**Kick-off: feed-axis servo motor, 9 Nm, 6,000 rpm**

Machine-tool builders need a compact permanent magnet servo motor for feed axes. They buy on yearly call-off contracts and award them on price and on how easily one motor replaces another. We expect 3,000 a year. Factory cost must stay below €420.

**Duty**
- 9 Nm at standstill, flange on a machine, 40 °C air, no fan or coolant
- 6 Nm continuous at 6,000 rpm; 27 Nm peak
- Cogging below 0.15 Nm peak to peak
- On the shaft end: 600 N across at mid-length, 200 N along, toward the motor
- Bearings: 10,000 hours at an average of 3,000 rpm

**Customer's converter**
- 210 V DC link, block-shaped three-phase current, 40 A continuous, 125 A peak
- It expects a three-phase speed voltage of 40 V at 6,000 rpm, three rotor-position signals from a 15 V supply, and a winding over-temperature signal

**Fit to the machine**
- Spigot and bolt circle of IEC 60072 FF165: 130 j6 spigot, four M10 screws on a 165 mm circle, fitted from behind
- Shaft end 19 k6 x 28 mm, 6 mm key, M6 centre thread
- At most 240 mm behind the mounting face, 150 mm above the shaft axis and 105 mm to the other sides
- At most 13 kg, so that one fitter can lift it
- Cable entries M25 for power and M16 for signals

**Surroundings and service**
- Coolant mist and metal dust: IP64
- All metal that can be touched is earthed
- Speed and position signals can be retimed with the motor still on the machine

**Our limits**
We are a maker of small electric motors. The tool budget allows one press tool for any one piece, never a second for a variant. Final assembly is done by trained operators, not fitters, so nothing may be matched or scraped in by hand.

The designer's answer:

**What settles the size**

Three cases rule: 9 Nm at standstill for heat, 6,000 rpm for voltage and magnet retention, and 600 N on the shaft end for the front bearing. Positions below are millimetres behind the mounting face.

**1. Torque inside 240 mm**

I choose six poles of samarium-cobalt tiles on the rotor's surface. Ferrite is cheaper, but has about 0.4 T of remanence against 1.05 T. The 63 mm stack would grow to about 165 mm and the motor from 214 to 316 mm.

The stator bore is 82 mm and each phase has 39 turns. With about 0.64 T in the gap and two phases conducting, torque is 4 x 39 x 0.64 x 0.063 x 0.041 = 0.26 Nm/A. That is 35 A at 9 Nm and about 105 A at 27 Nm; saturation may raise the latter to 110 A. The same constant gives 162 V at 6,000 rpm, which leaves 48 V of the link to drive current.

**2. A flat voltage for block current**

Coils wound on single teeth have short heads. With nine teeth, though, each spans 40° of a 60° pole, and its voltage stays flat for only 60 electrical degrees once the magnets are skewed. I use 18 slots and nine coils that span a full pole. The 55° tiles are 165 electrical degrees wide; the skew takes 45, and the 120 that six-step current needs remain.

**3. Cogging without a second press tool**

Cogging repeats every 20°. Four rings of tiles, each turned 5° further, share out that period. Skewed stator slots would do the same, but the stack could then not be clocked by a straight groove. Each rotor sheet has four keyways, and each packet of 45 sheets goes onto the key by a different one, so one die makes all 180.

**4. Holding the tiles at 6,000 rpm**

An 18.6 g tile pulls outward with 0.0186 x 0.0375 x 628² = 275 N. Glue and ribs place the tiles, and 0.7 mm of glass banding holds them. Six tiles load the band to 6 x 275 / (2π) / (0.7 x 15.75) = 24 MPa; once cured, it bears several hundred. The free gap is 0.75 mm.

**5. Getting the heat out**

Each turn is four 1.12 mm wires, 3.94 mm² in all. About 24 m of it in two phases has 0.155 ohm hot, so 35 A makes 190 W. I estimate 134 °C in the winding, against 155 °C for class F. Thermistors for 150 °C sit in one coil of each phase.

The stack is shrunk into the housing for contact, with 0.12 to 0.28 mm of interference. At 94 °C the aluminium outgrows it by 11e-6 x 130 x 74 = 0.11 mm, so the loosest pair keeps about 0.01 mm. A nose on each sheet runs in a groove and stops the stack from turning even then. At 6,000 rpm the field alternates at 300 Hz, so the sheet is 0.35 mm thick.

**6. A body that clears the flange screws**

The body is 142 mm square. An M10 socket head of 16 mm on the 165 mm circle starts 74.5 mm from the axis, 3.5 mm outside it.

One deep cast pot would save a seam, but its draft would have to be bored away over more than 100 mm, machine time that the €420 aim can ill afford. I put an extruded 6063-T6 housing between two A380 shields. The section brings the tie-bolt ports and stator groove free of machining. Four M6 bolts at 4 kN resist turning with 16,000 x 0.15 x 0.0825 = 198 Nm, against 27 Nm. Heat raises each to about 7.5 kN.

**7. Shaft and bearings**

The bearings stand 130 mm apart and the side load acts 32 mm ahead of the front one. That bearing carries 600 x 162 / 130 = 748 N, plus the 200 N thrust. A 6005, rated 11.2 kN, sees 0.56 x 748 + 2 x 200 = 819 N and lasts about 14,000 hours at 3,000 rpm.

It also locates the shaft, so the shaft end stays put as the housing warms. The 6203 behind floats against a wave washer. The C45 shaft is weakest at the drive keyway: taken as 15.5 mm round, it sees 37 MPa of shear at 27 Nm and 23 MPa of bending at 600 N. Combined and doubled for the notch, that is 136 MPa; C45 endures over 200.

**8. Signals that can be retimed**

A brushed tachogenerator would wear and shed dust. I use a nine-tooth brushless one and three Hall sensors 40° apart, which is 120 electrical degrees. The sensors themselves are not in the model yet. A steel plate stands between the tachogenerator and the position magnet.

Both sit behind the rear bearing. With the rear cover off, the sensor board turns 7° each way in its slots. The tachogenerator's screws stand outside the board; once they are eased, a blade through a plugged side hole turns its stack 3° each way.

**9. Cables, earth and sealing**

Three 6 mm² leads rise through a bush to M5 studs. Feedback wires use a bush of their own. The winding's sensor wires share the power bush. All signals end on a twelve-way strip.

The supply's earth goes to a stud in the housing, and a lead joins that to the terminal box. O-rings close four seams, a lip seal the shaft, bonded seals the cap screws, and foam gaskets the box and lid.

**Making, at 3,000 a year**
- Shields, feedback frame, cover, box and lid: die cast A380. They need draft, cored corners and stock only on machined faces.
- Housing: extruded, sawn, bored from both ends and drilled.
- Stator, rotor and tachogenerator sheets: stamped from M270-35A and bonded by their varnish.
- Shaft, bearing cap, discs and hubs: turned; the seal's track is hardened and ground.
- Tie bolts: cold headed, thread rolled.
- Liners, wedges and gaskets: cut on steel-rule dies.
- Bought: magnets, bearings, seals, terminals, connectors and standard screws.

**Assembly**
1. Bond the stator stack, insert liners, coils and wedges, tape the heads, fit thermistors, lace and impregnate.
2. Heat the housing to 180 °C and lower the stator in. Fit the power bush and pass the leads out.
3. Press discs and packets onto the shaft. Glue the tiles, wind the band and balance.
4. Add bearing cap, bearings, circlip, front shield, cap screws and lip seal.
5. Lower the rotor in, add the rear shield and tighten the tie bolts crosswise. One dowel clocks each seam as far as the feedback frame.
6. Build the feedback from front to rear, ending with the sensor board.
7. Time both signals against the motor's own voltage, through the loose leads and plugs, then close the rear cover.
8. Fit and wire the terminal box, then close the lid and the plugged holes.

**Check against the brief**
- 9 Nm at standstill and 6 Nm at 6,000 rpm: to be tested; the temperatures are estimates.
- 27 Nm peak: to be tested, at an expected 105 to 110 A.
- Converter current: met by calculation, 35 A of 40. Voltage: 162 V of 210; the winding's inductance must still be worked out, to show that 48 V drives 6 Nm at 6,000 rpm. The 40 V speed signal is to be tested. The over-temperature signal is provided; the position signals await their sensors.
- Cogging: to be tested; estimate 0.1 Nm.
- Shaft loads: shaft and bearings met by calculation; the castings' strength is to be tested.
- Bearing life: met for fatigue, about 14,000 hours against 10,000; the hot grease's life has yet to be calculated.
- Mounting, shaft end and cable entries: met, with a 130 mm spigot, 165 mm circle, 19 x 28 mm end, M25 and M16.
- Space: met, with 214 mm of 240 behind the face, 134.4 mm of 150 above the axis and 92.5 mm of 105 to the other sides.
- Mass: met. Nominal mass is 10.5 kg; the pieces as drawn add up to 11.3 kg, of 13 allowed.
- IP64: to be tested.
- Earthing: provided; resistance to be tested.
- Retiming on the machine: met, by 7° and 3° each way.
- One press tool for each piece, no hand fitting: met.
- Cost: not costed; prices must be summed against €420 before release. Die castings, the extruded housing and the single rotor die serve it.

Weak spots still open: the housing and the rear shield have 2 mm of metal or less on each side of their seam dowels and need a wider rib, like the front shield's; the castings keep some sharp inside corners and thick bosses, which want radii and cores; and the hot shrink fit is slight at its loose limit, and needs a narrower tolerance on the sheets.

Another is already mended, a sharp front shield: as the cutter leaves them, its edges can cut whoever assembles or mounts the motor. A bevel tool therefore breaks those that a hand can reach by 0.3 mm, and the O-ring groove's by 0.15 mm, so that the short spigot keeps 1.1 mm of full diameter to centre by. Only the 4.5 mm holes under the bonded seals are just deburred, because the lips bear on their rims.

design.py (build123d, millimetres) builds the pieces and their assembly, and ends with product, the parts list, where each made piece names the folder of its shop programs. Its other words: bodies: what moves as one, the first standing still; joins: how the copies of a body hold; joints: a tree, each at 0 in the pose drawn; cables: drawn only; order: each copy with the way it comes from, and how far; show: about six seconds of the product at work; stands: false if it is held, hung or bolted down; mounted: what a wall, door or bench holds; in_place: wound, tied or threaded where it sits; yearly: how many are made in a year; spec: the ratings, loads, sizes and flows of such a product; drives: what moves each axis; tolerances: datums, sizes and fits that matter, by piece. Part 1 of 3:

FILE: design.py
"""Short-frame permanent magnet servo motor, 9 Nm, 6,000 rpm, with tachogenerator and Hall sensors."""

from functools import cache
from math import atan2, cos, degrees, hypot, radians, sin, sqrt, tan

from build123d import *


# ---- Stations: millimetres behind the flange face. Round pieces are built along z, which points rearward; their y is up.
HOUSING_AT, REAR_AT, FRAME_AT, COVER_AT, END_AT = 19, 156, 191, 200, 214
HOUSING_L, REAR_L, FRAME_L, COVER_L = REAR_AT - HOUSING_AT, FRAME_AT - REAR_AT, COVER_AT - FRAME_AT, END_AT - COVER_AT

# ---- Body
BODY, BODY_R, TAIL = 142, 20, 141.4
STOCK = 0.6  # on cast faces that are machined
REGISTER_D, REGISTER_L, REGISTER_LEAD = 136, 6.5, 1
SPIGOT_D, SPIGOT_L, SPIGOT_BORE = REGISTER_D - 0.05, 6, 129
O_RING_D, O_RING_CORD, O_GROOVE_W, O_RING_AT = 133, 2, 2.8, 2.8
POCKET_WALL, POCKET_RIB, POCKET_BOSS_D, POCKET_R = 2.8, 7.6, 16.6, 1.8
BESIDE_SPIGOT, BESIDE_REGISTER = REGISTER_D / 2 + 1.1, REGISTER_D / 2 + 2.2  # where the corner pockets begin
DIAGONALS = (45, 135, 225, 315)
DOWEL, DOWEL_IN, DOWEL_SLIP_D, DOWEL_SLIP_L = (4, 16), 9, 4.2, 8  # each stands 7 proud, and finds its hole before the spigot enters
DOWEL_CIRCLE, DOWEL_ANGLE = 146, 45  # one clocks each seam from the front shield to the feedback frame
DOWEL_RIB = 3 * DOWEL[0]  # the front shield's rib round the dowel: 1.5 diameters of metal on each side of its centre
FRONT_DOWEL_L = 11  # its hole there is cored and drilled deeper than the dowel needs, which keeps the foot of that rib thin

# ---- Front shield; it mates with an IEC 60072 FF165 flange: 130 j6 spigot, four M10 on 165
FLANGE_D, FLANGE_T, FLANGE_EDGE = 185, 6, 0.8
CUT_EDGE = 0.3  # the bevel on the front shield's cut edges, which hands reach; half of it at the O-ring grooves
AXIS_Z = FLANGE_D / 2
BOLT_CIRCLE, MOUNT_D, LUG_D, LUG_T = 165, 11, 19, 12
LUG_POCKET, FRONT_POCKETS = (12, 3.4), (2.1, 6.8, 1.5)  # the corner pockets' wall, rib and radius
PILOT_D, PILOT_H = 130, 3
FACE_GROOVE = (114, 124)
RECESS_D, RECESS_FLOOR, WEB = 89, 17, 3.5
RIB_ANGLES, RIB_TOP, RIB_W, RIB_BLEND, CREST_R = (15, 35, 55, 75), 7, 2.2, 2.5, 0.7
NOSE_D, NOSE_AT, HUB_D, HUB_AT = 45, 2, 56, 6.5
HUB_END = 29
CAP_CIRCLE, CAP_BOSS_D, CAP_BOSS_AT, CAP_WEB_R, CAP_WEB_AT, LOBE_FLARE = 54, 13, 5.5, 33.5, 8.5, 25
TIE_SINK_D, TIE_SINK_L, TIE_TIP, TIE_POINT = 14, 6, 2, 0.7
TIE_M, TIE_L, TIE_THREAD, TIE_SHANK, TIE_HEAD, TIE_SOCKET = 6, 180, 22, 5.35, (10, 6), (5, 3.3)
SEAL_D, SEAL_W = 32, 5
SEAL_LIP_D, SEAL_LIP_END, RELIEF_D = 29, 9, 42

# ---- Bearings (bore, outside, inner ring, width)
FRONT_BEARING, FRONT_BEARING_AT = (25, 47, 32, 12), 12
REAR_BEARING, REAR_BEARING_AT = (17, 40, 24.4, 12), 142
CAP_AT = FRONT_BEARING_AT + FRONT_BEARING[3]
CAP_D, CAP_T, CAP_BORE, CAP_RELIEF = 63, 5.5, 32, 1
CAP_GAP = 0.3  # the cap stands off the hub, so that all of its screws' force clamps the outer ring
WAVE_H = 2  # the wave washer, as fitted
BEARING_SPRING = (30.5, 39, 0.5, 3)  # bore, outside, thickness, waves

# ---- Housing
HOUSING_BORE, VOID_WALL, VOID_FROM, VOID_R = 128, 3, 38, 2
CORNER_WEB, PORT_D, PORT_WALL = 8, 7, 2  # a port in each corner leads its tie bolt to the thread
PLATE_L, PLATE_H, PLATE_T, PLATE_AT, PLATE_UP, RIVET_PITCH, RIVET_D = 72, 25, 0.61, 60, 33, 63, 2.5

# ---- Stator
SHEET, SHEETS, STACK_AT = 0.35, 180, 52
STACK_L = SHEET * SHEETS
STATOR_D, STATOR_BORE = 130, 82
SHRINK = 0.2
SHRINK_BAND = 0.06  # each way on the sheet's diameter
STATOR_NOSE, NOSE_ANGLE, NOSE_PLAY = (4, 1.5), 30, 0.15  # width, height: behind a slot of each sheet, it runs in a groove of the extrusion
SLOTS, TOOTH_W, SLOT_MOUTH, SLOT_NECK, SLOT_FROM, SLOT_TO = 18, 7.2, 2.6, 42, 43, 56.5
SLOT_PITCH = 360 / SLOTS
LINER_T, LINER_OVER = 0.25, 2.5
WEDGE_T, WEDGE_R, WEDGE_H = 0.35, 0.5, 4  # a channel, whose legs lap the liner by 3.3
COILS, COIL_SPAN, COIL_START, COIL_OVER, BUNDLE_R = 9, 60, 10, 3, 49.5
BUNDLE = (9.5, 11.5)  # a head is pressed to this oval, radial by across; its enamelled wires fill 67%
COIL_HEAD = [(55.8, 4.5, 12.1), (55.6, 24.3, 17), (47.1, 43.7, 18.6), (48.5, 56.4, 8.6)]  # radius, degrees, height
HEAD_TAPE_T, HEAD_TAPE_TO = 0.3, 0.45  # the share of each head that is taped: it passes outside the next phase, and faces the housing
LACING_R, LACING_D, LACING_UP = 62, 1.5, 23
PTC_D, PTC_L, PTC_AT, LEAD_AT = 3, 10, 0.55, 0.66  # shares of the way along a head

# ---- Rotor
POLES, CORE_D, CORE_BORE, CORE_HOLE_D, CORE_HOLE_CIRCLE = 6, 71, 28, 14, 49.5
POLE_PITCH = 360 / POLES
MAGNET_T, MAGNET_ARC, MAGNET_RINGS, GLUE = 4, 55, 4, 0.05
MAGNET_SKEW = SLOT_PITCH / MAGNET_RINGS  # the four rings share out one period of cogging, and leave 0.1 N m from peak to peak
RING_TURNS = [(k - (MAGNET_RINGS - 1) / 2) * MAGNET_SKEW for k in range(MAGNET_RINGS)]
CORE_RIB = (2.9, 1)  # width, height: between the tiles, which it places within 0.1
CORE_KEY, CORE_KEY_DEPTH, CORE_KEYWAY_TO = (4, 56), 2.5, 15.8
CORE_KEYWAYS = [poles * POLE_PITCH - turn for poles, turn in zip((0, 2, 3, 5), RING_TURNS)]  # each ring's packet of sheets goes on by its own
BANDAGE_T, DISC_D, DISC_T = 0.7, 75.5, 4

# ---- Shaft; its end is to DIN 748 (19 k6) with a DIN 6885 key and a DIN 332 D M6 centre hole
END_D, END_L, KEY, KEY_DEPTH, KEY_AT, KEY_ANGLE = 19, 28, (6, 22), 3.5, -14, 222
CENTRE_M, CENTRE_DEPTH, CENTRE_THREAD, CENTRE_SINK = 6, 21, 16, 9
SHOULDER_D = 24.95  # the pulley bears on it and the lip seal runs on it; the bearing passes over it
CLIP_T, CLIP_GROOVE_D, CLIP_GROOVE_W = 1.2, 23.9, 1.3
NECK_D, WAIST_D, TAIL_D = 31, 22, 12
TAIL_AT, NUT_M, NUT_PITCH, SHAFT_END = 162, 10, 0.75, 209
TAIL_KEY, TAIL_KEY_DEPTH, TAIL_KEY_AT, TAIL_KEYWAY_TO = (4, 32), 2.5, 180, 7.8
TAB_SLOT, TAB_SLOT_AT = (4, 14), 207  # runs out at the tail, for the tongue of the tab washer
PRESS, BEARING_FIT, SLIP = 0.04, 0.012, 0.03

# ---- Rear shield
REAR_HUB_D, REAR_HUB_AT, REAR_HOLE_D, REAR_RIBS, REAR_RIB_H = 48, 141, 20, 6, 5
SIDE_PLUG_AT, SIDE_SINK_D, SIDE_SINK_L, SIDE_PLUG, SIDE_BOSS_TO = 168, 19, 8, (12, 15, 3, 7), 57
FRAME_SCREW_SINK, FRAME_POCKET_RIB = (6.2, 3.5), 10  # three sunk M3 screws share the dowel's circle

# ---- Feedback
TACHO_AT, TACHO_SHEETS, TACHO_D, TACHO_BORE = 166, 29, 70, 41.4
TACHO_L = SHEET * TACHO_SHEETS
TACHO_TEETH, TACHO_TOOTH_W, TACHO_YOKE_R, TACHO_COIL, TACHO_COIL_T = 9, 5, 31.5, (23.5, 29.5), 3.4
TACHO_SEAT_D, TACHO_SEAT_END, TACHO_BOSS_D = 77, 174, 8
EAR_CIRCLE, EAR_ANGLES, EAR_W, EAR_TIP, EAR_GAP = 94, (60, 180, 300), 14, 52.5, 22  # the screws stand outside the board, and one ear faces the side plug
EAR_SLOT_ARC, EAR_NOTCH = 6, (2.5, 1.5)  # travel for timing, in degrees; width and depth of the notch for a blade
STEEL_SHEET, HUB_BOSS_D, HUB_FLANGE, HUB_EDGE = 1.52, 20, 1.5, 0.3
RING_FLAT = 0.8  # in line with the keyway and under a pole's middle, on each hub and in its magnet ring
TACHO_RING, TACHO_RING_AT = (34, 40, 8), 167  # bore, outside, width
POSITION_RING, POSITION_RING_AT, POSITION_HUB_AT = (30, 36, 5), 193.5, 186
SPACER_AT = TACHO_RING_AT + TACHO_RING[2] + HUB_FLANGE
NUT_WASHER_AT = POSITION_RING_AT + POSITION_RING[2] + HUB_FLANGE
POST_CIRCLE, POST_ANGLES, ARM_W, ARM_T, POST_TOP = 76, (0, 120, 240), 11, 3, 190
SCREEN_D, SCREEN_BORE, STANDOFF_L = 86, 23, 10
BOARD_D, BOARD_BORE, BOARD_T, BOARD_SLOT_ARC, BOARD_SLOT_W = 88, 26, 1.6, 14, 3.2
BOARD_AT = POST_TOP + STEEL_SHEET + STANDOFF_L
SOCKET_R, CABLE_TIE_R, CABLE_TIE_HOLE_D, CABLE_TIE_PITCH = 26, 40, 3, 9
# six-step drive switches as the edge of a pole passes the middle of a stator tooth: the sensors stand in line with teeth, 120 electrical degrees apart
HALL_R, HALL_ANGLES = 20.5, [COIL_START + SLOT_PITCH / 2 + tooth * SLOT_PITCH for tooth in (11, 13, 15)]
# a tacho coil gives its flat top midway between two switchings, so its tooth stands in line with a stator slot
TOOTH_ANGLES = [COIL_START + k * 360 / TACHO_TEETH for k in range(TACHO_TEETH)]
TACHO_TURN = TOOTH_ANGLES[0] + 180 / TACHO_TEETH
# latching connectors: pitch, wall beyond the outer contacts, width, depth
DURACLIK, NANO_FIT, HALL_WAYS = (2, 2, 6.4, 9.5), (2.5, 1.75, 6.4, 9), 5

# ---- Rear cover
COVER_WALL, RELIEF_FROM, RELIEF_DEPTH = 2.5, 45.5, 3
NOTCH, NOTCH_AT, NOTCH_UP, NOTCH_DEPTH = (7, 8.5), 207.5, -23.5, 4

# ---- Terminal box and lid; their z is up
BOX_AT, BOX_TOP, BOX_FOOT, BOX_H, BOX_R, BOX_WALL = 121.5, 118, 112, 48.5, 6, 3.5
BOX_PAD, BOX_PAD_H, BOX_FLOOR = (92, 108), 1, 3.5
GASKET_T, GASKET_GAP, LID_STOP_D = 2, 1.35, 6.8  # four stops under the lid set the sponge's squeeze
FOOT_GASKET_T, FOOT_GASKET_GAP, BOX_STOP_D = 2.38, 1.5, 10  # four feet do so under the box; the sponge takes up the rear shield's draft too
BOX_Z = BODY / 2 + FOOT_GASKET_GAP
LID_H, LID_WALL, LID_SCREWS, LID_SINK_D, LID_SINK_L = 12, 2.5, 104, 10, 4.5
SIGNAL_ENTRY, SIGNAL_PLUG = (23, 32), (16, 20, 3.5, 8)  # (along, up); thread, head, head height, length
POWER_ENTRY, POWER_PLUG = (14, 29), (25, 30, 3.5, 8)  # in line with the middle stud
PLUG_SEAL_T, PLUG_SEAL_GAP = 1.5, 1.2
ENTRY_WALL = 7.5
BOX_SCREWS = [(x, y) for x in (-33, 33) for y in (-24, 24)]
BOX_DOWELS = [(33, 8), (-33, -8)]
CORNER_BOSS_R, CORNER_CORE = 7, (7, 50.2, 34.5)  # a boss gives the gasket 3.5 of land round each screw; its core's diameter, place and top
POWER_BUSH, POWER_BUSH_X, POWER_BUSH_AT = (20, 20, 7), 14, 138  # the hole's length and width, the depth that is lined
SIGNAL_BUSH, SIGNAL_BUSH_AT = (20, 11, 5.5), 165.5  # oval, so that the plugs pass
BUSH_WALL, BUSH_FLANGE, BUSH_TOP, BUSH_GRIP, BUSH_LEAD = 1.25, (1, 1.4), 6.5, 0.2, 0.5
BLOCK_AT, BLOCK, BLOCK_SCREWS, STUD_PITCH, PEDESTAL_TOP = (-18, 14), (22, 66, 9), 56, 15, 11  # 21 are free between the supply's lugs and the wall
SIGNAL_BOARD_AT, SIGNAL_BOARD, SIGNAL_BOARD_Z, STRIP_SCREWS = (32.5, 14), (21, 62), 16, 53
STRIP_X, STRIP, STRIP_POLES, STRIP_PITCH = 5, (7.6, 42, 9.2), 12, 3.5
SOCKETS_X, SOCKETS = -6, {"PTC": (0, 2), "Tacho": (3, 4), "Sensor": (7, HALL_WAYS)}  # first pole on the strip, ways
EARTH_STUD_AT, EARTH_STUD, EARTH_SPOT, EARTH_HOLE_D = (-33, -42), (8, 15, 9, 20), (11, 0.3), 12  # flats, height, threads below and above
EARTH_AT, EARTH_TOP, BOND_BOW = (22, -42), 13, 20
LUG_REACH, LUG_T_RING = 15, 1

TAP_DRILL = {3: 2.5, 4: 3.3, 5: 4.2, 6: 5}
CLEARANCE = {3: 3.4, 4: 4.5, 5: 5.5, 6: 6.6}
BASE = (Align.CENTER, Align.CENTER, Align.MIN)
HANG = (Align.CENTER, Align.CENTER, Align.MAX)


def polar(radius, angle):
    return radius * cos(radians(angle)), radius * sin(radians(angle))


def on_circle(diameter, angles):
    return [polar(diameter / 2, a) for a in angles]


def lean(height, angle):
    return height * tan(radians(angle))


def outline(points, plane=Plane.XY):
    """A polygon; a third number rounds that corner."""
    with BuildSketch() as sketch:
        Polygon(*[p[:2] for p in points], align=None)
        for x, y, radius in (p for p in points if len(p) == 3):
            fillet(sketch.vertices().sort_by_distance((x, y, 0))[0], radius)
    face = sketch.face()
    return plane * (face if face.normal_at().Z > 0 else -face)


def profile(points):
    """Half a section, as (radius, z), to be revolved about z."""
    return outline(points, Plane.XZ)


def outside_of(line, radius):
    """What the lathe takes off outside a line of (radius, z)."""
    return profile([*line, *((radius, z) for r, z in (line[-1], line[0]) if r != radius)])


def inside_of(line):
    return outside_of(line, 0)


def core_draft(depth):
    """Degrees of draft on a core of that depth in aluminium."""
    return 10 / sqrt(depth)


def both_sides(points):
    return [(x, -y, *r) for x, y, *r in points] + [p for p in points[::-1] if p[1]]


def oval(length, width):
    """A slot with round ends along x, or a circle."""
    with BuildSketch() as plan:
        if length == width:
            Circle(width / 2)
        else:
            SlotOverall(length, width)
    return plan.face()


def pocket_pair(depth, inner, wall, rib_width, radius, edge=0.0):
    """Two cored pockets outside the radius inner, one on each side of a rib and a boss that lie along x; with an edge, the bevels round their mouths."""
    corner, boss, rib = (BODY / 2 - wall) * sqrt(2), POCKET_BOSS_D / 2, rib_width / 2
    neck = BOLT_CIRCLE / 2 - boss + 1
    with BuildPart() as pair:
        with BuildSketch() as plan:
            Polygon((rib, rib), (neck, rib), (neck + 3, boss), (corner - boss, boss), (corner / 2, corner / 2), align=None)
            Circle(inner, mode=Mode.SUBTRACT)
            fillet(plan.vertices(), radius)
            if edge:
                offset(plan.faces(), edge)
        extrude(amount=depth, taper=45 if edge else core_draft(depth))
        mirror(about=Plane.XZ)
    return pair.part


def corner_pockets(mouth, floor, inner, wall=POCKET_WALL, rib_width=POCKET_RIB, radius=POCKET_R, dowel_rib=0, edge=0.0):
    """A pair on each diagonal; the rib that takes the dowel may be wider than the other three."""
    with BuildPart() as pockets:
        for a in DIAGONALS:
            rib = max(rib_width, dowel_rib) if a == DOWEL_ANGLE else rib_width
            with Locations(Rot(Z=a) * Location((0, 0, mouth), (0 if floor > mouth else 180, 0, 0))):
                add(pocket_pair(abs(floor - mouth), inner, wall, rib, radius, edge))
    return pockets.part


def cored_leads(places, mouth, floor, diameter):
    """Tapered pins, which leave less for the drill and keep the metal round them thin."""
    depth = abs(floor - mouth)
    with BuildPart() as pins:
        with Locations(*[Location((*p, mouth), (0 if floor > mouth else 180, 0, 0)) for p in places]):
            Cone(diameter / 2, diameter / 2 - lean(depth, core_draft(depth)), depth, align=BASE)
    return pins.part


def drilled(diameter, depth, thread=None, thread_depth=0):
    """Half a blind hole that goes down from z = 0 and ends in the drill's point; a thread stands at its major diameter."""
    r = diameter / 2
    mouth = [(thread / 2, 0), (thread / 2, -thread_depth), (r, -thread_depth)] if thread else [(r, 0)]
    return profile([(0, 0), *mouth, (r, -depth), (0, -depth - lean(r, 31))])


@cache
def tapped(thread, thread_depth, depth):
    with BuildPart() as hole:
        revolve(drilled(TAP_DRILL[thread], depth, thread, thread_depth), Axis.Z)
    return hole.part


@cache
def blind(diameter, depth):
    with BuildPart() as hole:
        revolve(drilled(diameter, depth), Axis.Z)
    return hole.part


def bush_seat(length, width, depth):
    """The hole for a bush, down from z = 0, with its lead-in."""
    with BuildPart() as hole:
        extrude(oval(length, width), -depth)
        extrude(oval(length, width).moved(Pos(0, 0, -BUSH_LEAD)), 2 * BUSH_LEAD, taper=-45)
    return hole.part


# ---------------------------------------------------------------- spigots and registers, the same at all four seams

FACE_TO = FLANGE_D / 2 + 2
DOWEL_AT = polar(DOWEL_CIRCLE / 2, DOWEL_ANGLE)


def spigot_line(seat, way):
    """From the spigot's tip to the rim of its seat; it points along z by way."""
    return [(SPIGOT_D / 2 - 0.8, seat + way * (SPIGOT_L + STOCK)), (SPIGOT_D / 2, seat + way * (SPIGOT_L - 0.8)), (SPIGOT_D / 2, seat), (FACE_TO, seat)]


def groove_line(seat, way):
    a, b = (seat + way * (O_RING_AT + k * O_GROOVE_W / 2) for k in (-1, 1))
    rim, half = SPIGOT_D / 2, CUT_EDGE / 2
    return [(rim + half, a - way * CUT_EDGE), (rim - half, a), (O_RING_D / 2, a), (O_RING_D / 2, b), (rim - half, b), (rim + half, b + way * CUT_EDGE)]


def register_line(mouth, way):
    """From the lead-in to the floor of a register that goes in along z by way."""
    r = REGISTER_D / 2
    return [(r + lean(REGISTER_LEAD, 30), mouth), (r, mouth + way * REGISTER_LEAD), (r, mouth + way * REGISTER_L)]


def cast_spigot(seat, way):
    """The spigot as cast, from its root round its tip."""
    r, tip = SPIGOT_D / 2 + STOCK, seat + way * SPIGOT_L
    return [(r + 0.25, seat + way * STOCK), (r, tip), (SPIGOT_BORE / 2, tip)]


# ---------------------------------------------------------------- front shield

FLANGE_LINE = [(PILOT_D / 2 - 0.5, -PILOT_H), (PILOT_D / 2, 0.5 - PILOT_H), (PILOT_D / 2, 0), (FLANGE_D / 2 - FLANGE_EDGE, 0),
               (FLANGE_D / 2, FLANGE_EDGE), (FLANGE_D / 2, FLANGE_T - FLANGE_EDGE), (FLANGE_D / 2 - FLANGE_EDGE / 2, FLANGE_T)]
SEAL_LINE = [(SEAL_D / 2 + 0.3, NOSE_AT), (SEAL_D / 2, NOSE_AT + 0.6), (SEAL_D / 2, NOSE_AT + SEAL_W)]
FRONT_SEAT_LINE = [(FRONT_BEARING[1] / 2 + 0.4, HUB_END), (FRONT_BEARING[1] / 2, HUB_END - 0.7), (FRONT_BEARING[1] / 2, FRONT_BEARING_AT),
                   (RELIEF_D / 2 + CUT_EDGE, FRONT_BEARING_AT), (RELIEF_D / 2, FRONT_BEARING_AT - CUT_EDGE), (RELIEF_D / 2, SEAL_LIP_END),
                   (SEAL_LIP_D / 2 + CUT_EDGE, SEAL_LIP_END), (SEAL_LIP_D / 2, SEAL_LIP_END - CUT_EDGE),
                   (SEAL_LIP_D / 2, NOSE_AT + SEAL_W + CUT_EDGE), (SEAL_LIP_D / 2 + CUT_EDGE, NOSE_AT + SEAL_W)]
CAP_ANGLES = (0, 90, 180, 270)
TIE_HEAD_LINE = [(TIE_SHANK / 2, 0), (TIE_HEAD[0] / 2, 0), (TIE_HEAD[0] / 2, TIE_HEAD[1] - 0.5), (TIE_HEAD[0] / 2 - 0.5, TIE_HEAD[1]), (0, TIE_HEAD[1])]


@cache
def front_shield_casting():
    face, nose, seat, hub_end = -STOCK, -PILOT_H - STOCK, HOUSING_AT + STOCK, HUB_END + STOCK
    recess, bore, web_back = RECESS_D / 2, FRONT_BEARING[1] / 2 - STOCK, RECESS_FLOOR + WEB
    with BuildPart() as shield:
        # square body, and the four lugs behind the mounting holes
        with BuildSketch(Plane.XY.offset(FLANGE_T)):
            RectangleRounded(BODY + 0.6, BODY + 0.6, BODY_R + 0.3)
        extrude(amount=seat - FLANGE_T, taper=1.3)
        with PolarLocations(BOLT_CIRCLE / 2 - LUG_D / 4, 4):
            add(mounting_lug())
        Cylinder(SPIGOT_D / 2 - 1, 2 * HUB_END, mode=Mode.SUBTRACT)
        # hub, recess, centring spigot, flange and the spigot for the housing
        revolve(profile([
            (SEAL_LIP_D / 2 - STOCK, FLANGE_T), (SEAL_D / 2 - 0.9, FLANGE_T), (SEAL_D / 2 - STOCK, NOSE_AT),
            (NOSE_D / 2, NOSE_AT, 0.8), (NOSE_D / 2 + 0.3, HUB_AT, 0.8), (HUB_D / 2, HUB_AT, 1), (HUB_D / 2 + 0.6, RECESS_FLOOR, 1.5),
            (recess - 1, RECESS_FLOOR, 1.5), (recess, nose),
            (FACE_GROOVE[0] / 2, nose), (FACE_GROOVE[0] / 2 + 0.4, face, 1), (FACE_GROOVE[1] / 2 - 0.4, face, 1), (FACE_GROOVE[1] / 2, nose),
            (PILOT_D / 2 + STOCK, nose), (PILOT_D / 2 + STOCK + 0.2, face), (FLANGE_D / 2 + STOCK, face), (FLANGE_D / 2 + STOCK + 0.25, FLANGE_T),
            (SPIGOT_D / 2 + STOCK + 0.25, FLANGE_T), *cast_spigot(HOUSING_AT, 1),
            (SPIGOT_BORE / 2 - 0.7, 3, 1.5), (recess + WEB, 3, 2), (recess + WEB - 1, web_back, 2),
            (HUB_D / 2 + 0.6, web_back, 1.5), (HUB_D / 2 + 0.2, hub_end), (bore, hub_end), (bore - 0.75, FRONT_BEARING_AT + STOCK),
            (RELIEF_D / 2 - STOCK, FRONT_BEARING_AT + STOCK), (RELIEF_D / 2 - STOCK - 0.2, SEAL_LIP_END + STOCK), (SEAL_LIP_D / 2 - 0.3, SEAL_LIP_END + STOCK)]), Axis.Z)
        # sixteen ribs across the recess
        with Locations(*[Rot(Z=quarter + a) for quarter in CAP_ANGLES for a in RIB_ANGLES]):
            add(recess_rib())
        # bosses for the cap screws, outside the bearing seat
        add(cap_bosses())
        # pockets in the corners and in the lugs
        add(corner_pockets(seat, WEB - STOCK, BESIDE_SPIGOT, *FRONT_POCKETS, DOWEL_RIB), mode=Mode.SUBTRACT)
        with BuildSketch(Plane.XY.offset(LUG_T)):
            with PolarLocations((BODY + LUG_POCKET[1]) / 2 + 0.5, 4):
                SlotOverall(*LUG_POCKET, rotation=90)
        extrude(amount=WEB - LUG_T, taper=core_draft(LUG_T - WEB), mode=Mode.SUBTRACT)
        # cored leads for the cap screws, the tie bolts, the dowel and the mounting holes
        add(cored_leads(on_circle(CAP_CIRCLE, CAP_ANGLES), CAP_BOSS_AT, RECESS_FLOOR - 1, CLEARANCE[4] - 0.5), mode=Mode.SUBTRACT)
        add(cored_leads(on_circle(CAP_CIRCLE, CAP_ANGLES), hub_end, RECESS_FLOOR + 1, CLEARANCE[4] - 0.5), mode=Mode.SUBTRACT)
        add(cored_leads(on_circle(BOLT_CIRCLE, DIAGONALS), seat, TIE_SINK_L + 1.5, TAP_DRILL[TIE_M] - 0.5), mode=Mode.SUBTRACT)
        add(cored_leads([DOWEL_AT], seat, HOUSING_AT - FRONT_DOWEL_L, DOWEL_SLIP_D - 0.5), mode=Mode.SUBTRACT)
        with PolarLocations(BOLT_CIRCLE / 2, 4):
            with Locations((0, 0, face)):
                Cone(MOUNT_D / 2 - 0.3, MOUNT_D / 2 - 0.8, FLANGE_T - face, align=BASE, mode=Mode.SUBTRACT)
            with Locations((0, 0, FLANGE_T)):
                Cone(MOUNT_D / 2 - 0.8, MOUNT_D / 2 - 0.3, LUG_T - FLANGE_T, align=BASE, mode=Mode.SUBTRACT)
        with Locations(*[(*p, face) for p in on_circle(BOLT_CIRCLE, DIAGONALS)]):
            Cone(TIE_SINK_D / 2 - 0.4, TIE_SINK_D / 2 - 0.9, TIE_SINK_L - 0.5 - face, align=BASE, mode=Mode.SUBTRACT)
    return shield.part


def mounting_lug():
    with BuildPart() as lug:
        with BuildSketch(Plane.XY.offset(FLANGE_T)):
            SlotCenterToCenter(LUG_D / 2, LUG_D)
        extrude(amount=LUG_T - FLANGE_T, taper=5)
        fillet(lug.edges().group_by(Axis.Z)[-1], 1)
    return lug.part


def recess_rib():
    """Its crest is rounded, and its ends blend into the hub and the wall."""
    height, hub, wall = RECESS_FLOOR + 1 - RIB_TOP, HUB_D / 2, RECESS_D / 2
    half = RIB_W / 2 + lean(height, 3)
    with BuildPart() as rib:
        plan = both_sides([(hub - 2, half + 2), (hub + 1.2, half, RIB_BLEND), (wall - 1.8, half, RIB_BLEND), (wall + 1.4, half + 2.5)])
        extrude(outline(plan, Plane.XY.offset(RECESS_FLOOR + 1)), -height, taper=3)
        fillet(rib.edges().group_by(Axis.Z)[0], CREST_R)
    return rib.part


def cap_lobe(foot):
    """The seat of a cap screw, which widens into the hub."""
    r, root = CAP_BOSS_D / 2 + 0.4, NOSE_D / 2 - 4 - CAP_CIRCLE / 2
    x, y = polar(r, 90 - LOBE_FLARE)
    with BuildPart() as lobe:
        with BuildSketch(Plane.XY.offset(foot)):
            with BuildLine():
                flanks = Polyline((x, y), (root, y + lean(x - root, LOBE_FLARE)), (root, -y - lean(x - root, LOBE_FLARE)), (x, -y))
                ThreePointArc(flanks @ 1, (r, 0), flanks @ 0)
            make_face()
        extrude(amount=CAP_BOSS_AT - foot, taper=3)
        fillet(lobe.edges().group_by(Axis.Z)[0], CREST_R)
    return lobe.part


def cap_bosses():
    r, middle = CAP_BOSS_D / 2, RECESS_FLOOR + WEB / 2
    with BuildPart() as bosses:
        with PolarLocations(CAP_CIRCLE / 2, 4):
            add(cap_lobe(middle))
            with Locations((0, 0, middle)):
                Cone(r + 0.4, r - 0.1, HUB_END + STOCK - middle, align=BASE)
        # each is webbed to the ribs beside it, so that no knife edge stands in the die
        with BuildSketch(Plane.XY.offset(middle)):
            with PolarLocations(0, 4):
                Polygon(*(polar(radius, way * RIB_ANGLES[0]) for radius, way in ((HUB_D / 2, -1), (CAP_WEB_R, -1), (CAP_WEB_R, 1), (HUB_D / 2, 1))), align=None)
        extrude(amount=CAP_WEB_AT - middle, taper=3.5)
        with Locations((0, 0, SEAL_LIP_END - 1)):
            Cylinder(FRONT_BEARING[1] / 2 + 1, HUB_END, align=BASE, mode=Mode.SUBTRACT)
    return bosses.part


# places, face, the way in along z, diameter
FRONT_RIMS = [([(0, 0)], -PILOT_H, 1, RECESS_D),
              (on_circle(BOLT_CIRCLE, CAP_ANGLES), 0, 1, MOUNT_D), (on_circle(BOLT_CIRCLE, CAP_ANGLES), LUG_T, -1, MOUNT_D),
              (on_circle(BOLT_CIRCLE, DIAGONALS), 0, 1, TIE_SINK_D), (on_circle(BOLT_CIRCLE, DIAGONALS), TIE_SINK_L, 1, TIE_M),
              (on_circle(BOLT_CIRCLE, DIAGONALS), HOUSING_AT, -1, TIE_M), ([DOWEL_AT], HOUSING_AT, -1, DOWEL_SLIP_D),
              (on_circle(CAP_CIRCLE, CAP_ANGLES), HUB_END, -1, CLEARANCE[4])]
FACE_GROOVE_RIMS = [(FACE_GROOVE[0] / 2 - CUT_EDGE, -PILOT_H), (FACE_GROOVE[1] / 2 + CUT_EDGE, -PILOT_H),
                    (FACE_GROOVE[1] / 2 - CUT_EDGE, 2 * CUT_EDGE - PILOT_H), (FACE_GROOVE[0] / 2 + CUT_EDGE, 2 * CUT_EDGE - PILOT_H)]


def broken_rims(places, mouth, way, diameter):
    """Flat cones, which take the edge off holes that go in along z by way."""
    with BuildPart() as cones:
        with Locations(*[Location((*p, mouth), (0 if way > 0 else 180, 0, 0)) for p in places]):
            Cone(diameter / 2 + CUT_EDGE, diameter / 2 - CUT_EDGE, 2 * CUT_EDGE, align=BASE)
    return cones.part


def outer_bevels():
    """What the bevel tool takes off round the square seat, and round the hub's end and its bosses."""
    deep, hub, boss = 2 * CUT_EDGE, HUB_D / 2 + 0.2, CAP_BOSS_D / 2 - 0.1
    with BuildPart() as bevels:
        with Locations((0, 0, HOUSING_AT)):
            Box(2 * FACE_TO, 2 * FACE_TO, deep, align=HANG)
        with BuildSketch(Plane.XY.offset(HOUSING_AT - deep)):
            RectangleRounded(BODY + deep, BODY + deep, BODY_R + CUT_EDGE)
        extrude(amount=deep + CUT_EDGE, taper=45, mode=Mode.SUBTRACT)
        with Locations((0, 0, HUB_END)):
            Cylinder(HUB_D, deep, align=HANG)
        with Locations((0, 0, HUB_END - deep)):
            Cone(hub + CUT_EDGE, hub - CUT_EDGE, deep, align=BASE, mode=Mode.SUBTRACT)
        with Locations(*[(*p, HUB_END - deep) for p in on_circle(CAP_CIRCLE, CAP_ANGLES)]):
            Cone(boss + CUT_EDGE, boss - CUT_EDGE, deep, align=BASE, mode=Mode.SUBTRACT)
    return bevels.part


def make_front_shield():
    with BuildPart() as shield:
        add(front_shield_casting())
        # flange side
        with Locations((0, 0, -PILOT_H)):
            Cylinder(FACE_TO, 1, align=HANG, mode=Mode.SUBTRACT)
        revolve(outside_of(FLANGE_LINE, FACE_TO), Axis.Z, mode=Mode.SUBTRACT)
        revolve(inside_of(SEAL_LINE), Axis.Z, mode=Mode.SUBTRACT)
        # housing side
        with Locations((0, 0, HUB_END)):
            Cylinder(FACE_TO, 1, align=BASE, mode=Mode.SUBTRACT)
        revolve(inside_of(FRONT_SEAT_LINE), Axis.Z, mode=Mode.SUBTRACT)
        revolve(outside_of(spigot_line(HOUSING_AT, 1), FACE_TO), Axis.Z, mode=Mode.SUBTRACT)
        revolve(outside_of(groove_line(HOUSING_AT, 1), FACE_TO), Axis.Z, mode=Mode.SUBTRACT)
        with Locations((*DOWEL_AT, HOUSING_AT)):
            add(blind(DOWEL_SLIP_D, FRONT_DOWEL_L), mode=Mode.SUBTRACT)
        # mounting holes, tie bolt holes and cap screw holes
        with PolarLocations(BOLT_CIRCLE / 2, 4):
            Cylinder(MOUNT_D / 2, LUG_T, align=BASE, mode=Mode.SUBTRACT)
        with Locations(*on_circle(BOLT_CIRCLE, DIAGONALS)):
            Cylinder(TIE_SINK_D / 2, TIE_SINK_L, align=BASE, mode=Mode.SUBTRACT)
            Cylinder(TIE_M / 2, HOUSING_AT, align=BASE, mode=Mode.SUBTRACT)
        with Locations(*on_circle(CAP_CIRCLE, CAP_ANGLES)):
            Cylinder(CLEARANCE[4] / 2, HUB_END, align=BASE, mode=Mode.SUBTRACT)
        # bevels on the cut edges; the rims under the bonded seals stay flat for the lips
        for rims in FRONT_RIMS:
            add(broken_rims(*rims), mode=Mode.SUBTRACT)
        revolve(profile(FACE_GROOVE_RIMS), Axis.Z, mode=Mode.SUBTRACT)
        add(corner_pockets(HOUSING_AT, HOUSING_AT - 2 * CUT_EDGE, BESIDE_SPIGOT, *FRONT_POCKETS, DOWEL_RIB, CUT_EDGE), mode=Mode.SUBTRACT)
        add(outer_bevels(), mode=Mode.SUBTRACT)
    return shield.part


def make_tie_bolt():
    """Its shank is the wire on which the thread is rolled; the head is that of ISO 4762. Tightened to 4 kN, which the warm housing raises to 7.5."""
    with BuildPart() as bolt:
        revolve(profile([(0, -TIE_L), (TIE_M / 2 - TIE_POINT, -TIE_L), (TIE_M / 2, TIE_POINT - TIE_L), (TIE_M / 2, TIE_THREAD - TIE_L), (TIE_SHANK / 2, TIE_THREAD - TIE_L), *TIE_HEAD_LINE]), Axis.Z)
        with BuildSketch(Plane.XY.offset(TIE_HEAD[1])):
            RegularPolygon(TIE_SOCKET[0] / 2, 6, major_radius=False)
        extrude(amount=-TIE_SOCKET[1], mode=Mode.SUBTRACT)
    return bolt.part


# ---------------------------------------------------------------- housing

STATOR_SEAT_LINE = [*register_line(HOUSING_L, -1), (STATOR_D / 2 + 0.6, HOUSING_L - REGISTER_L), (STATOR_D / 2, HOUSING_L - REGISTER_L - 1), (STATOR_D / 2, STACK_AT - HOUSING_AT)]
HOUSING_TAPS = [(-x, BOX_AT + y - HOUSING_AT) for x, y in BOX_SCREWS]  # across, along
BOX_TAP, RIVET_DEPTH = (5, 9, 11.5), 6.5  # thread, its depth, drilled depth
RIVETS_AT = (PLATE_AT - RIVET_PITCH / 2, PLATE_AT + RIVET_PITCH / 2)
HOUSING_DOWELS = [(-x, BOX_AT + y - HOUSING_AT) for x, y in BOX_DOWELS]
HOUSING_EARTH = (-EARTH_STUD_AT[0], BOX_AT + EARTH_STUD_AT[1] - HOUSING_AT)
HOUSING_BUSH = (-POWER_BUSH_X, POWER_BUSH_AT - HOUSING_AT)


def housing_section():
    """The extruded section: a bore with the stator's groove, and in each corner a web with a tie bolt's port between two voids."""
    with BuildSketch() as voids:
        RectangleRounded(BODY - 2 * VOID_WALL, BODY - 2 * VOID_WALL, BODY_R - VOID_WALL)
        Circle(BESIDE_REGISTER, mode=Mode.SUBTRACT)
        Rectangle(2 * VOID_FROM, BODY, mode=Mode.SUBTRACT)
        Rectangle(BODY, 2 * VOID_FROM, mode=Mode.SUBTRACT)
        with PolarLocations(BOLT_CIRCLE / 2, 4, DIAGONALS[0]):
            Rectangle(BODY_R * 2, CORNER_WEB, mode=Mode.SUBTRACT)
            Circle(PORT_D / 2 + PORT_WALL, mode=Mode.SUBTRACT)
        fillet([v for v in voids.vertices() if min(abs(v.X), abs(v.Y)) < VOID_FROM + 1], VOID_R)
        fillet([v for v in voids.vertices() if abs(abs(v.X) - abs(v.Y)) < CORNER_WEB], VOID_R / 2.5)
    with BuildSketch() as section:
        RectangleRounded(BODY, BODY, BODY_R)
        Circle(HOUSING_BORE / 2, mode=Mode.SUBTRACT)
        add(voids.sketch, mode=Mode.SUBTRACT)
        with Locations(*on_circle(BOLT_CIRCLE, DIAGONALS)):
            Circle(PORT_D / 2, mode=Mode.SUBTRACT)
        with Locations(Rot(Z=NOSE_ANGLE) * Pos(STATOR_D / 2, 0)):
            RectangleRounded(2 * (STATOR_NOSE[1] + 0.5), STATOR_NOSE[0] + 2 * NOSE_PLAY, 0.5, mode=Mode.SUBTRACT)
    return section.sketch


def on_top(across, along, below=0.0):
    """On the body's top flat, z outward."""
    return Location((across, BODY / 2 - below, along), (-90, 0, 0))


def make_housing():
    with BuildPart() as housing:
        extrude(housing_section(), HOUSING_L)
        revolve(inside_of(register_line(0, 1)), Axis.Z, mode=Mode.SUBTRACT)
        revolve(inside_of(STATOR_SEAT_LINE), Axis.Z, mode=Mode.SUBTRACT)
        with Locations(Location((*DOWEL_AT, 0), (180, 0, 0)), Pos(*DOWEL_AT, HOUSING_L), *[on_top(*p) for p in HOUSING_DOWELS]):
            add(blind(DOWEL[0], DOWEL_IN), mode=Mode.SUBTRACT)
        with Locations(*[on_top(*p) for p in HOUSING_TAPS]):
            add(tapped(*BOX_TAP), mode=Mode.SUBTRACT)
        with Locations(on_top(*HOUSING_EARTH, EARTH_SPOT[1])):
            Cylinder(EARTH_SPOT[0] / 2, 1, align=BASE, mode=Mode.SUBTRACT)
            add(tapped(*BOX_TAP), mode=Mode.SUBTRACT)
        with Locations(on_top(*HOUSING_BUSH)):
            add(bush_seat(*POWER_BUSH[:2], BODY / 4), mode=Mode.SUBTRACT)
        for at in RIVETS_AT:
            with Locations(Location((-BODY / 2, PLATE_UP, at - HOUSING_AT), (0, -90, 0))):
                add(blind(RIVET_D, RIVET_DEPTH), mode=Mode.SUBTRACT)
    return housing.part


def make_rating_plate():
    with BuildPart() as plate:
        with BuildSketch():
            RectangleRounded(PLATE_L, PLATE_H, 0.5)
            with GridLocations(RIVET_PITCH, 0, 2, 1):
                Circle(RIVET_D / 2 + 0.1, mode=Mode.SUBTRACT)
        extrude(amount=PLATE_T)
    return plate.part


# ---------------------------------------------------------------- rear shield

REAR_SEAT_FLOOR = REAR_BEARING_AT + REAR_BEARING[3] + WAVE_H - REAR_AT
REAR_SEAT_LINE = [(REAR_BEARING[1] / 2 + 0.4, REAR_HUB_AT - REAR_AT), (REAR_BEARING[1] / 2 + 0.005, REAR_HUB_AT - REAR_AT + 0.7), (REAR_BEARING[1] / 2 + 0.005, REAR_SEAT_FLOOR),
                  (REAR_HOLE_D / 2, REAR_SEAT_FLOOR), (REAR_HOLE_D / 2, WEB)]
TACHO_FLOOR, TACHO_TOP = TACHO_AT - REAR_AT, TACHO_SEAT_END - REAR_AT
TACHO_SEAT_LINE = [(TACHO_D / 2 + 0.5, TACHO_TOP), (TACHO_D / 2, TACHO_TOP - 0.5), (TACHO_D / 2, TACHO_FLOOR - 1)]
TIE_SEAT = TIE_TIP + TIE_L - REAR_AT
FRAME_SCREWS = on_circle(DOWEL_CIRCLE, [a for a in DIAGONALS if a != DOWEL_ANGLE])
FRAME_TAP, EAR_TAP = (3, 8, 10.5), (3, 6.5, 8.2)
REAR_DRAFT = 0.9
SIDE_PLUG_FACE = BODY / 2 - SIDE_SINK_L


@cache
def rear_shield_casting():
    front, back, hub_top = -STOCK, REAR_L + STOCK, REAR_HUB_AT - REAR_AT
    room, seat = REGISTER_D / 2 - STOCK, REAR_BEARING[1] / 2 - STOCK
    plug = SIDE_PLUG_AT - REAR_AT
    with BuildPart() as shield:
        with BuildSketch(Plane.XY.offset(front)):
            RectangleRounded(BODY, BODY, BODY_R)
        extrude(amount=back - front, taper=REAR_DRAFT)
        # the feedback room, open to the rear, with the tachogenerator's seat standing in it
        revolve(profile([(0, front), (REAR_HOLE_D / 2 - STOCK, front), (REAR_HOLE_D / 2 - 0.3, WEB), (room - 1, WEB, 2), (room, back), (0, back)]), Axis.Z, mode=Mode.SUBTRACT)
        add(tacho_seat())
        # spigot, bearing hub and its ribs
        revolve(profile([*cast_spigot(0, -1), (SPIGOT_BORE / 2 - 0.4, front)]), Axis.Z)
        revolve(profile([(seat - 0.6, front), (seat, hub_top), (REAR_HUB_D / 2, hub_top, 0.8), (REAR_HUB_D / 2 + 0.7, front)]), Axis.Z)
        with BuildSketch(Plane.XY.offset(front)):
            with PolarLocations((REAR_HUB_D + SPIGOT_BORE) / 4, REAR_RIBS):
                Rectangle((SPIGOT_BORE - REAR_HUB_D) / 2 + 2, WEB)
        extrude(amount=-REAR_RIB_H - front, taper=5)
        # the boss behind the side plug
        with BuildSketch(Plane.XY.offset(WEB - 1)):
            with Locations((-(SIDE_BOSS_TO + room + 2) / 2 + 0.5, 0)):
                RectangleRounded(room + 2 - SIDE_BOSS_TO + 1, SIDE_SINK_D + 6, 3)
        extrude(amount=plug + SIDE_SINK_D / 2 + 3 - WEB + 1, taper=2.2)
        revolve(side_core(), Axis((0, 0, plug), (1, 0, 0)), mode=Mode.SUBTRACT)
        add(corner_pockets(front, REAR_L / 2 - COVER_WALL, BESIDE_SPIGOT), mode=Mode.SUBTRACT)
        add(corner_pockets(back, REAR_L / 2, BESIDE_REGISTER), mode=Mode.SUBTRACT)
        # cored tie bolt holes, narrowest under the heads, and their counterbores
        with Locations(*on_circle(BOLT_CIRCLE, DIAGONALS)):
            with Locations((0, 0, front)):
                Cone(CLEARANCE[6] / 2 + 0.9, CLEARANCE[6] / 2, TIE_SEAT - front, align=BASE, mode=Mode.SUBTRACT)
            with Locations((0, 0, TIE_SEAT)):
                Cone(5.4, 6, back - TIE_SEAT, align=BASE, mode=Mode.SUBTRACT)
    return shield.part


def side_core():
    """Half the cored hole of the side plug; it is drawn out toward -x."""
    z, hole = SIDE_PLUG_AT - REAR_AT, SIDE_PLUG[0] / 2 - 1.2
    return profile([(-BODY / 2 - 1, z), (-BODY / 2 - 1, z + SIDE_SINK_D / 2 + 0.2), (-SIDE_PLUG_FACE, z + SIDE_SINK_D / 2 - 0.3),
                    (-SIDE_PLUG_FACE, z + hole), (-SIDE_BOSS_TO + 1, z + hole - 0.5), (-SIDE_BOSS_TO + 1, z)])


def tacho_seat():
    """Three arcs of wall centre the stack, and three bosses in their gaps carry its ears."""
    bore, rim = TACHO_D / 2 - STOCK, TACHO_SEAT_D / 2
    with BuildPart() as seat:
        revolve(profile([(bore - 0.8, WEB - 1), (bore, TACHO_TOP), (rim, TACHO_TOP, 0.8), (rim + 0.8, WEB - 1)]), Axis.Z)
        with BuildSketch(Plane.XY.offset(TACHO_TOP)):
            with Locations(*[Rot(Z=a) * Pos(bore, 0) for a in EAR_ANGLES]):
                Rectangle(EAR_GAP, EAR_GAP + 1)
        extrude(amount=-TACHO_TOP, taper=3, mode=Mode.SUBTRACT)
        with Locations(*[(*p, WEB - 1) for p in on_circle(EAR_CIRCLE, EAR_ANGLES)]):
            Cone(TACHO_BOSS_D / 2 + 0.4, TACHO_BOSS_D / 2, TACHO_FLOOR + STOCK - WEB + 1, align=BASE)
    return seat.part


def make_rear_shield():
    with BuildPart() as shield:
        add(rear_shield_casting())
        revolve(outside_of(spigot_line(0, -1), FACE_TO), Axis.Z, mode=Mode.SUBTRACT)
        revolve(outside_of(groove_line(0, -1), FACE_TO), Axis.Z, mode=Mode.SUBTRACT)
        revolve(inside_of(REAR_SEAT_LINE), Axis.Z, mode=Mode.SUBTRACT)
        with Locations((0, 0, REAR_L)):
            Cylinder(FACE_TO, 1, align=BASE, mode=Mode.SUBTRACT)
        revolve(inside_of(register_line(REAR_L, -1)), Axis.Z, mode=Mode.SUBTRACT)
        revolve(inside_of(TACHO_SEAT_LINE), Axis.Z, mode=Mode.SUBTRACT)
        with Locations(*[(*p, TACHO_FLOOR) for p in on_circle(EAR_CIRCLE, EAR_ANGLES)]):
            Cylinder(TACHO_BOSS_D / 2 + 1, 1, align=BASE, mode=Mode.SUBTRACT)
            add(tapped(*EAR_TAP), mode=Mode.SUBTRACT)
        with Locations(*[(*p, REAR_L) for p in FRAME_SCREWS]):
            add(tapped(*FRAME_TAP), mode=Mode.SUBTRACT)
        with Locations((*DOWEL_AT, REAR_L)):
            add(blind(DOWEL[0], DOWEL_IN), mode=Mode.SUBTRACT)
        with Locations(Location((*DOWEL_AT, 0), (180, 0, 0))):
            add(blind(DOWEL_SLIP_D, DOWEL_SLIP_L), mode=Mode.SUBTRACT)
        with Locations(Location((-BODY / 2, 0, SIDE_PLUG_AT - REAR_AT), (0, -90, 0))):
            Cylinder(SIDE_PLUG[0] / 2, BODY / 2 - SIDE_BOSS_TO + 2, align=HANG, mode=Mode.SUBTRACT)
        with Locations(on_top(0, SIGNAL_BUSH_AT - REAR_AT)):
            add(bush_seat(*SIGNAL_BUSH[:2], SIGNAL_BUSH[2] + 1), mode=Mode.SUBTRACT)
    return shield.part


# ---------------------------------------------------------------- feedback frame and rear cover

POST_FACE = POST_TOP - FRAME_AT


@cache
def feedback_frame_casting():
    front, back, room = -STOCK, FRAME_L + STOCK, REGISTER_D / 2 - STOCK
    ledge, inner = FRAME_L - REGISTER_L + STOCK, SPIGOT_BORE / 2 - 0.6
    with BuildPart() as frame:
        with BuildSketch(Plane.XY.offset(front)):
            RectangleRounded(TAIL, TAIL, BODY_R - 0.3)
        extrude(amount=back - front, taper=1.6)
        revolve(profile([*cast_spigot(0, -1)[:2], (0, -SPIGOT_L), (0, front)]), Axis.Z)
        revolve(inside_of([(inner, -SPIGOT_L), (inner + 0.6, ledge), (room - 0.45, ledge), (room, back)]), Axis.Z, mode=Mode.SUBTRACT)
        # three arms with a post each, for the shield plate and the board
        reach = inner + 2 - POST_CIRCLE / 2
        with BuildSketch(Plane.XY.offset(-SPIGOT_L)):
            with Locations(*[Rot(Z=a) * Pos(POST_CIRCLE / 2, 0) for a in POST_ANGLES]):
                Circle(ARM_W / 2)
                Rectangle(reach, ARM_W, align=(Align.MIN, Align.CENTER))
        extrude(amount=ARM_T, taper=6)
        with Locations(*[(*p, ARM_T - SPIGOT_L) for p in on_circle(POST_CIRCLE, POST_ANGLES)]):
            Cone(4.2, 3.9, POST_FACE + STOCK + SPIGOT_L - ARM_T, align=BASE)
        add(corner_pockets(back, COVER_WALL, BESIDE_REGISTER, rib_width=FRAME_POCKET_RIB), mode=Mode.SUBTRACT)
        add(cored_leads(FRAME_SCREWS, back, FRAME_L - FRAME_SCREW_SINK[1] + STOCK, FRAME_SCREW_SINK[0] - 0.7), mode=Mode.SUBTRACT)
        add(cored_leads([DOWEL_AT], back, 1, DOWEL_SLIP_D - 0.7), mode=Mode.SUBTRACT)
        add(cored_leads(on_circle(BOLT_CIRCLE, DIAGONALS), back, 1.5, TAP_DRILL[4] - 0.4), mode=Mode.SUBTRACT)
    return frame.part


def make_feedback_frame():
    with BuildPart() as frame:
        add(feedback_frame_casting())
        revolve(outside_of(spigot_line(0, -1), FACE_TO), Axis.Z, mode=Mode.SUBTRACT)
        revolve(outside_of(groove_line(0, -1), FACE_TO), Axis.Z, mode=Mode.SUBTRACT)
        with Locations((0, 0, FRAME_L)):
            Cylinder(FACE_TO, 1, align=BASE, mode=Mode.SUBTRACT)
        revolve(inside_of(register_line(FRAME_L, -1)), Axis.Z, mode=Mode.SUBTRACT)
        with Locations(*[(*p, POST_FACE) for p in on_circle(POST_CIRCLE, POST_ANGLES)]):
            Cylinder(ARM_W / 2, 1, align=BASE, mode=Mode.SUBTRACT)
            Cylinder(3 / 2, SPIGOT_L, align=HANG, mode=Mode.SUBTRACT)
        # its own sunk screws and dowel, and the threads for the cover's screws
        with Locations(*[(*p, FRAME_L) for p in FRAME_SCREWS]):
            CounterBoreHole(CLEARANCE[3] / 2, FRAME_SCREW_SINK[0] / 2, FRAME_SCREW_SINK[1], FRAME_L)
        with Locations(DOWEL_AT):
            Cylinder(DOWEL_SLIP_D / 2, FRAME_L, align=BASE, mode=Mode.SUBTRACT)
        with Locations(*on_circle(BOLT_CIRCLE, DIAGONALS)):
            Cylinder(4 / 2, FRAME_L, align=BASE, mode=Mode.SUBTRACT)
    return frame.part


RELIEF_FLOOR = COVER_L - RELIEF_DEPTH


@cache
def rear_cover_casting():
    front, ceiling = -STOCK, COVER_L - COVER_WALL
    with BuildPart() as cover:
        with BuildSketch(Plane.XY.offset(front)):
            RectangleRounded(TAIL, TAIL, BODY_R - 0.3)
        extrude(amount=COVER_L - front, taper=1.3)
        revolve(profile([*cast_spigot(0, -1)[:2], (0, -SPIGOT_L), (0, front)]), Axis.Z)
        revolve(inside_of([(SPIGOT_BORE / 2, -SPIGOT_L), (SPIGOT_BORE / 2 - 0.8, ceiling, 2), (0, ceiling)]), Axis.Z, mode=Mode.SUBTRACT)
        # corner reliefs, in which the screw heads lie
        with BuildSketch(Plane.XY.offset(COVER_L)):
            with GridLocations(2 * RELIEF_FROM + 40, 2 * RELIEF_FROM + 40, 2, 2):
                RectangleRounded(40, 40, 5.4)
        extrude(amount=-RELIEF_DEPTH, taper=6, mode=Mode.SUBTRACT)
        add(cover_pockets(), mode=Mode.SUBTRACT)
        for circle in (BOLT_CIRCLE, DOWEL_CIRCLE):
            add(cored_leads(on_circle(circle, DIAGONALS), front, RELIEF_FLOOR - COVER_WALL, CLEARANCE[4] - 0.5), mode=Mode.SUBTRACT)
        add(notch_core(), mode=Mode.SUBTRACT)
    return cover.part


def cover_pockets():
    """They leave a pad of metal behind the side pocket."""
    depth, pad = RELIEF_FLOOR - COVER_WALL + STOCK, NOTCH[0] / 2 + COVER_WALL
    with BuildPart() as pockets:
        add(corner_pockets(-STOCK, depth - STOCK, BESIDE_SPIGOT))
        with Locations((NOTCH_DEPTH - BODY / 2, NOTCH_UP, -STOCK)):
            Cone(pad, pad + lean(depth, core_draft(depth)), depth, align=BASE, mode=Mode.SUBTRACT)
    return pockets.part


def notch_core():
    with BuildPart() as core:
        with BuildSketch(Plane.YZ.offset(-BODY / 2)):
            with Locations((NOTCH_UP, NOTCH_AT - COVER_AT)):
                RectangleRounded(*NOTCH, 1.2)
        extrude(amount=NOTCH_DEPTH, taper=5)
    return core.part


def make_rear_cover():
    with BuildPart() as cover:
        add(rear_cover_casting())
        revolve(outside_of(spigot_line(0, -1), FACE_TO), Axis.Z, mode=Mode.SUBTRACT)
        revolve(outside_of(groove_line(0, -1), FACE_TO), Axis.Z, mode=Mode.SUBTRACT)
        with Locations(*on_circle(BOLT_CIRCLE, DIAGONALS)):
            Cylinder(CLEARANCE[4] / 2, COVER_L, align=BASE, mode=Mode.SUBTRACT)
    return cover.part

# ---------------------------------------------------------------- terminal box, lid and gaskets

BOX_SLOPE = (BOX_TOP - BOX_FOOT) / 2 / (BOX_H - BOX_PAD_H)
LID_HOLES = [(x * LID_SCREWS / 2, y * LID_SCREWS / 2) for x in (-1, 1) for y in (-1, 1)]
BLOCK_HOLES = [(BLOCK_AT[0], BLOCK_AT[1] + k * BLOCK_SCREWS / 2) for k in (-1, 1)]
STRIP_HOLES = [(SIGNAL_BOARD_AT[0], SIGNAL_BOARD_AT[1] + k * STRIP_SCREWS / 2) for k in (-1, 1)]
BUSH_HOLES = [(POWER_BUSH[:2], (POWER_BUSH_X, POWER_BUSH_AT - BOX_AT)), (SIGNAL_BUSH[:2], (0, SIGNAL_BUSH_AT - BOX_AT))]
LID_TAP, BLOCK_TAP, STRIP_TAP, EARTH_TAP = (4, 8, 10.2), (4, 6.5, 8.5), (3, 6, 8.5), (5, 8, 10)
PEDESTALS = [(BLOCK_HOLES, BLOCK_TAP, PEDESTAL_TOP), (STRIP_HOLES, STRIP_TAP, SIGNAL_BOARD_Z), ([EARTH_AT], EARTH_TAP, EARTH_TOP)]


def box_width(z):
    return BOX_FOOT + 2 * BOX_SLOPE * (z - BOX_PAD_H)


def box_wall(side, along, up):
    """A plane on the outside of the wall toward side * x, its y up the wall and its z outward."""
    return Plane((side * box_width(up) / 2, along, up), x_dir=(0, side, 0), z_dir=(side, 0, -BOX_SLOPE))


ENTRIES = [(box_wall(1, *SIGNAL_ENTRY), SIGNAL_PLUG[0]), (box_wall(-1, *POWER_ENTRY), POWER_PLUG[0])]


def box_room():
    top = BOX_H + STOCK
    with BuildPart() as room:
        for z in (BOX_FLOOR, top):
            with BuildSketch(Plane.XY.offset(z)):
                RectangleRounded(box_width(z) - 2 * BOX_WALL, box_width(z) - 2 * BOX_WALL, BOX_R - BOX_WALL + 0.5)
        loft()
        with Locations(*[Rot(Z=a) * Pos(LID_SCREWS / sqrt(2), 0, top) for a in DIAGONALS]):
            Cone(CORNER_BOSS_R + lean(top, core_draft(top - BOX_FLOOR)), CORNER_BOSS_R, top, align=HANG, mode=Mode.SUBTRACT)
        fillet([edge for edge in room.edges() if edge.bounding_box().size.Z > 1], 1)
        fillet(room.edges().group_by(Axis.Z)[0], 0.8)
        for wall, thread in ENTRIES:
            r, down = thread / 2 + 3.5, wall.origin.Z + 2
            with BuildSketch(wall.offset(-1)):
                with BuildLine():
                    Polyline(polar(r, 3), (r + lean(down, 3), -down), (-r - lean(down, 3), -down), polar(r, 177))
                    RadiusArc(polar(r, 177), polar(r, 3), r)
                make_face()
            extrude(amount=1 - ENTRY_WALL, mode=Mode.SUBTRACT)
        for holes, tap, height in PEDESTALS:
            with Locations(*holes):
                Cone(tap[0] + 0.5 + lean(height, 3.2), tap[0] + 0.5, height + STOCK * (tap == EARTH_TAP), align=BASE, mode=Mode.SUBTRACT)
    return room.part


@cache
def terminal_box_casting():
    with BuildPart() as box:
        for z in (BOX_PAD_H, BOX_H + STOCK):
            with BuildSketch(Plane.XY.offset(z)):
                RectangleRounded(box_width(z), box_width(z), BOX_R)
        loft()
        fillet(box.edges().group_by(Axis.Z)[0], 1.5)
        with BuildSketch(Plane.XY.offset(BOX_PAD_H)):
            RectangleRounded(*BOX_PAD, 5)
        extrude(amount=-BOX_PAD_H, taper=10)
        with Locations(*BOX_SCREWS):
            Cone(BOX_STOP_D / 2 - 0.25, BOX_STOP_D / 2, FOOT_GASKET_GAP, align=HANG)
        add(box_room(), mode=Mode.SUBTRACT)
        # the corner bosses are cored from below; cored leads for the threads
        diameter, place, top = CORNER_CORE
        add(cored_leads(on_circle(2 * sqrt(2) * place, DIAGONALS), BOX_PAD_H, top, diameter), mode=Mode.SUBTRACT)
        add(cored_leads(LID_HOLES, BOX_H + STOCK, BOX_H - 7.5, TAP_DRILL[4] - 0.4), mode=Mode.SUBTRACT)
        add(cored_leads(BLOCK_HOLES, PEDESTAL_TOP, BOX_FLOOR, TAP_DRILL[4] - 0.4), mode=Mode.SUBTRACT)
        add(cored_leads([EARTH_AT], EARTH_TOP + STOCK, BOX_FLOOR, TAP_DRILL[5] - 0.5), mode=Mode.SUBTRACT)
        # openings for the bushes and the earth stud; their draft leads these in
        for size, place in (*BUSH_HOLES, ((EARTH_HOLE_D, EARTH_HOLE_D), EARTH_STUD_AT)):
            extrude(oval(*(v + 1.2 for v in size)).moved(Pos(*place)), BOX_FLOOR, taper=7, mode=Mode.SUBTRACT)
    return box.part


def make_terminal_box():
    with BuildPart() as box:
        add(terminal_box_casting())
        with Locations((0, 0, BOX_H)):
            Box(2 * BOX_TOP, 2 * BOX_TOP, 1, align=BASE, mode=Mode.SUBTRACT)
        with Locations(*[(*p, BOX_H) for p in LID_HOLES]):
            add(tapped(*LID_TAP), mode=Mode.SUBTRACT)
        for holes, tap, height in PEDESTALS:
            with Locations(*[(*p, height) for p in holes]):
                add(tapped(*tap), mode=Mode.SUBTRACT)
        with Locations(*BOX_SCREWS):
            Cylinder(CLEARANCE[5] / 2, 2 * BOX_FLOOR, mode=Mode.SUBTRACT)
        with Locations(*BOX_DOWELS):
            Cylinder(DOWEL_SLIP_D / 2, 2 * BOX_FLOOR, mode=Mode.SUBTRACT)
        with Locations((*EARTH_AT, EARTH_TOP)):  # a bare, flat seat for the earth lug
            Cylinder(EARTH_TAP[0] + 1.5, 1, align=BASE, mode=Mode.SUBTRACT)
        for wall, thread in ENTRIES:  # ISO metric cable entries, pitch 1.5
            with Locations(wall):
                Cylinder(thread / 2, 2 * ENTRY_WALL + 1, mode=Mode.SUBTRACT)
    return box.part
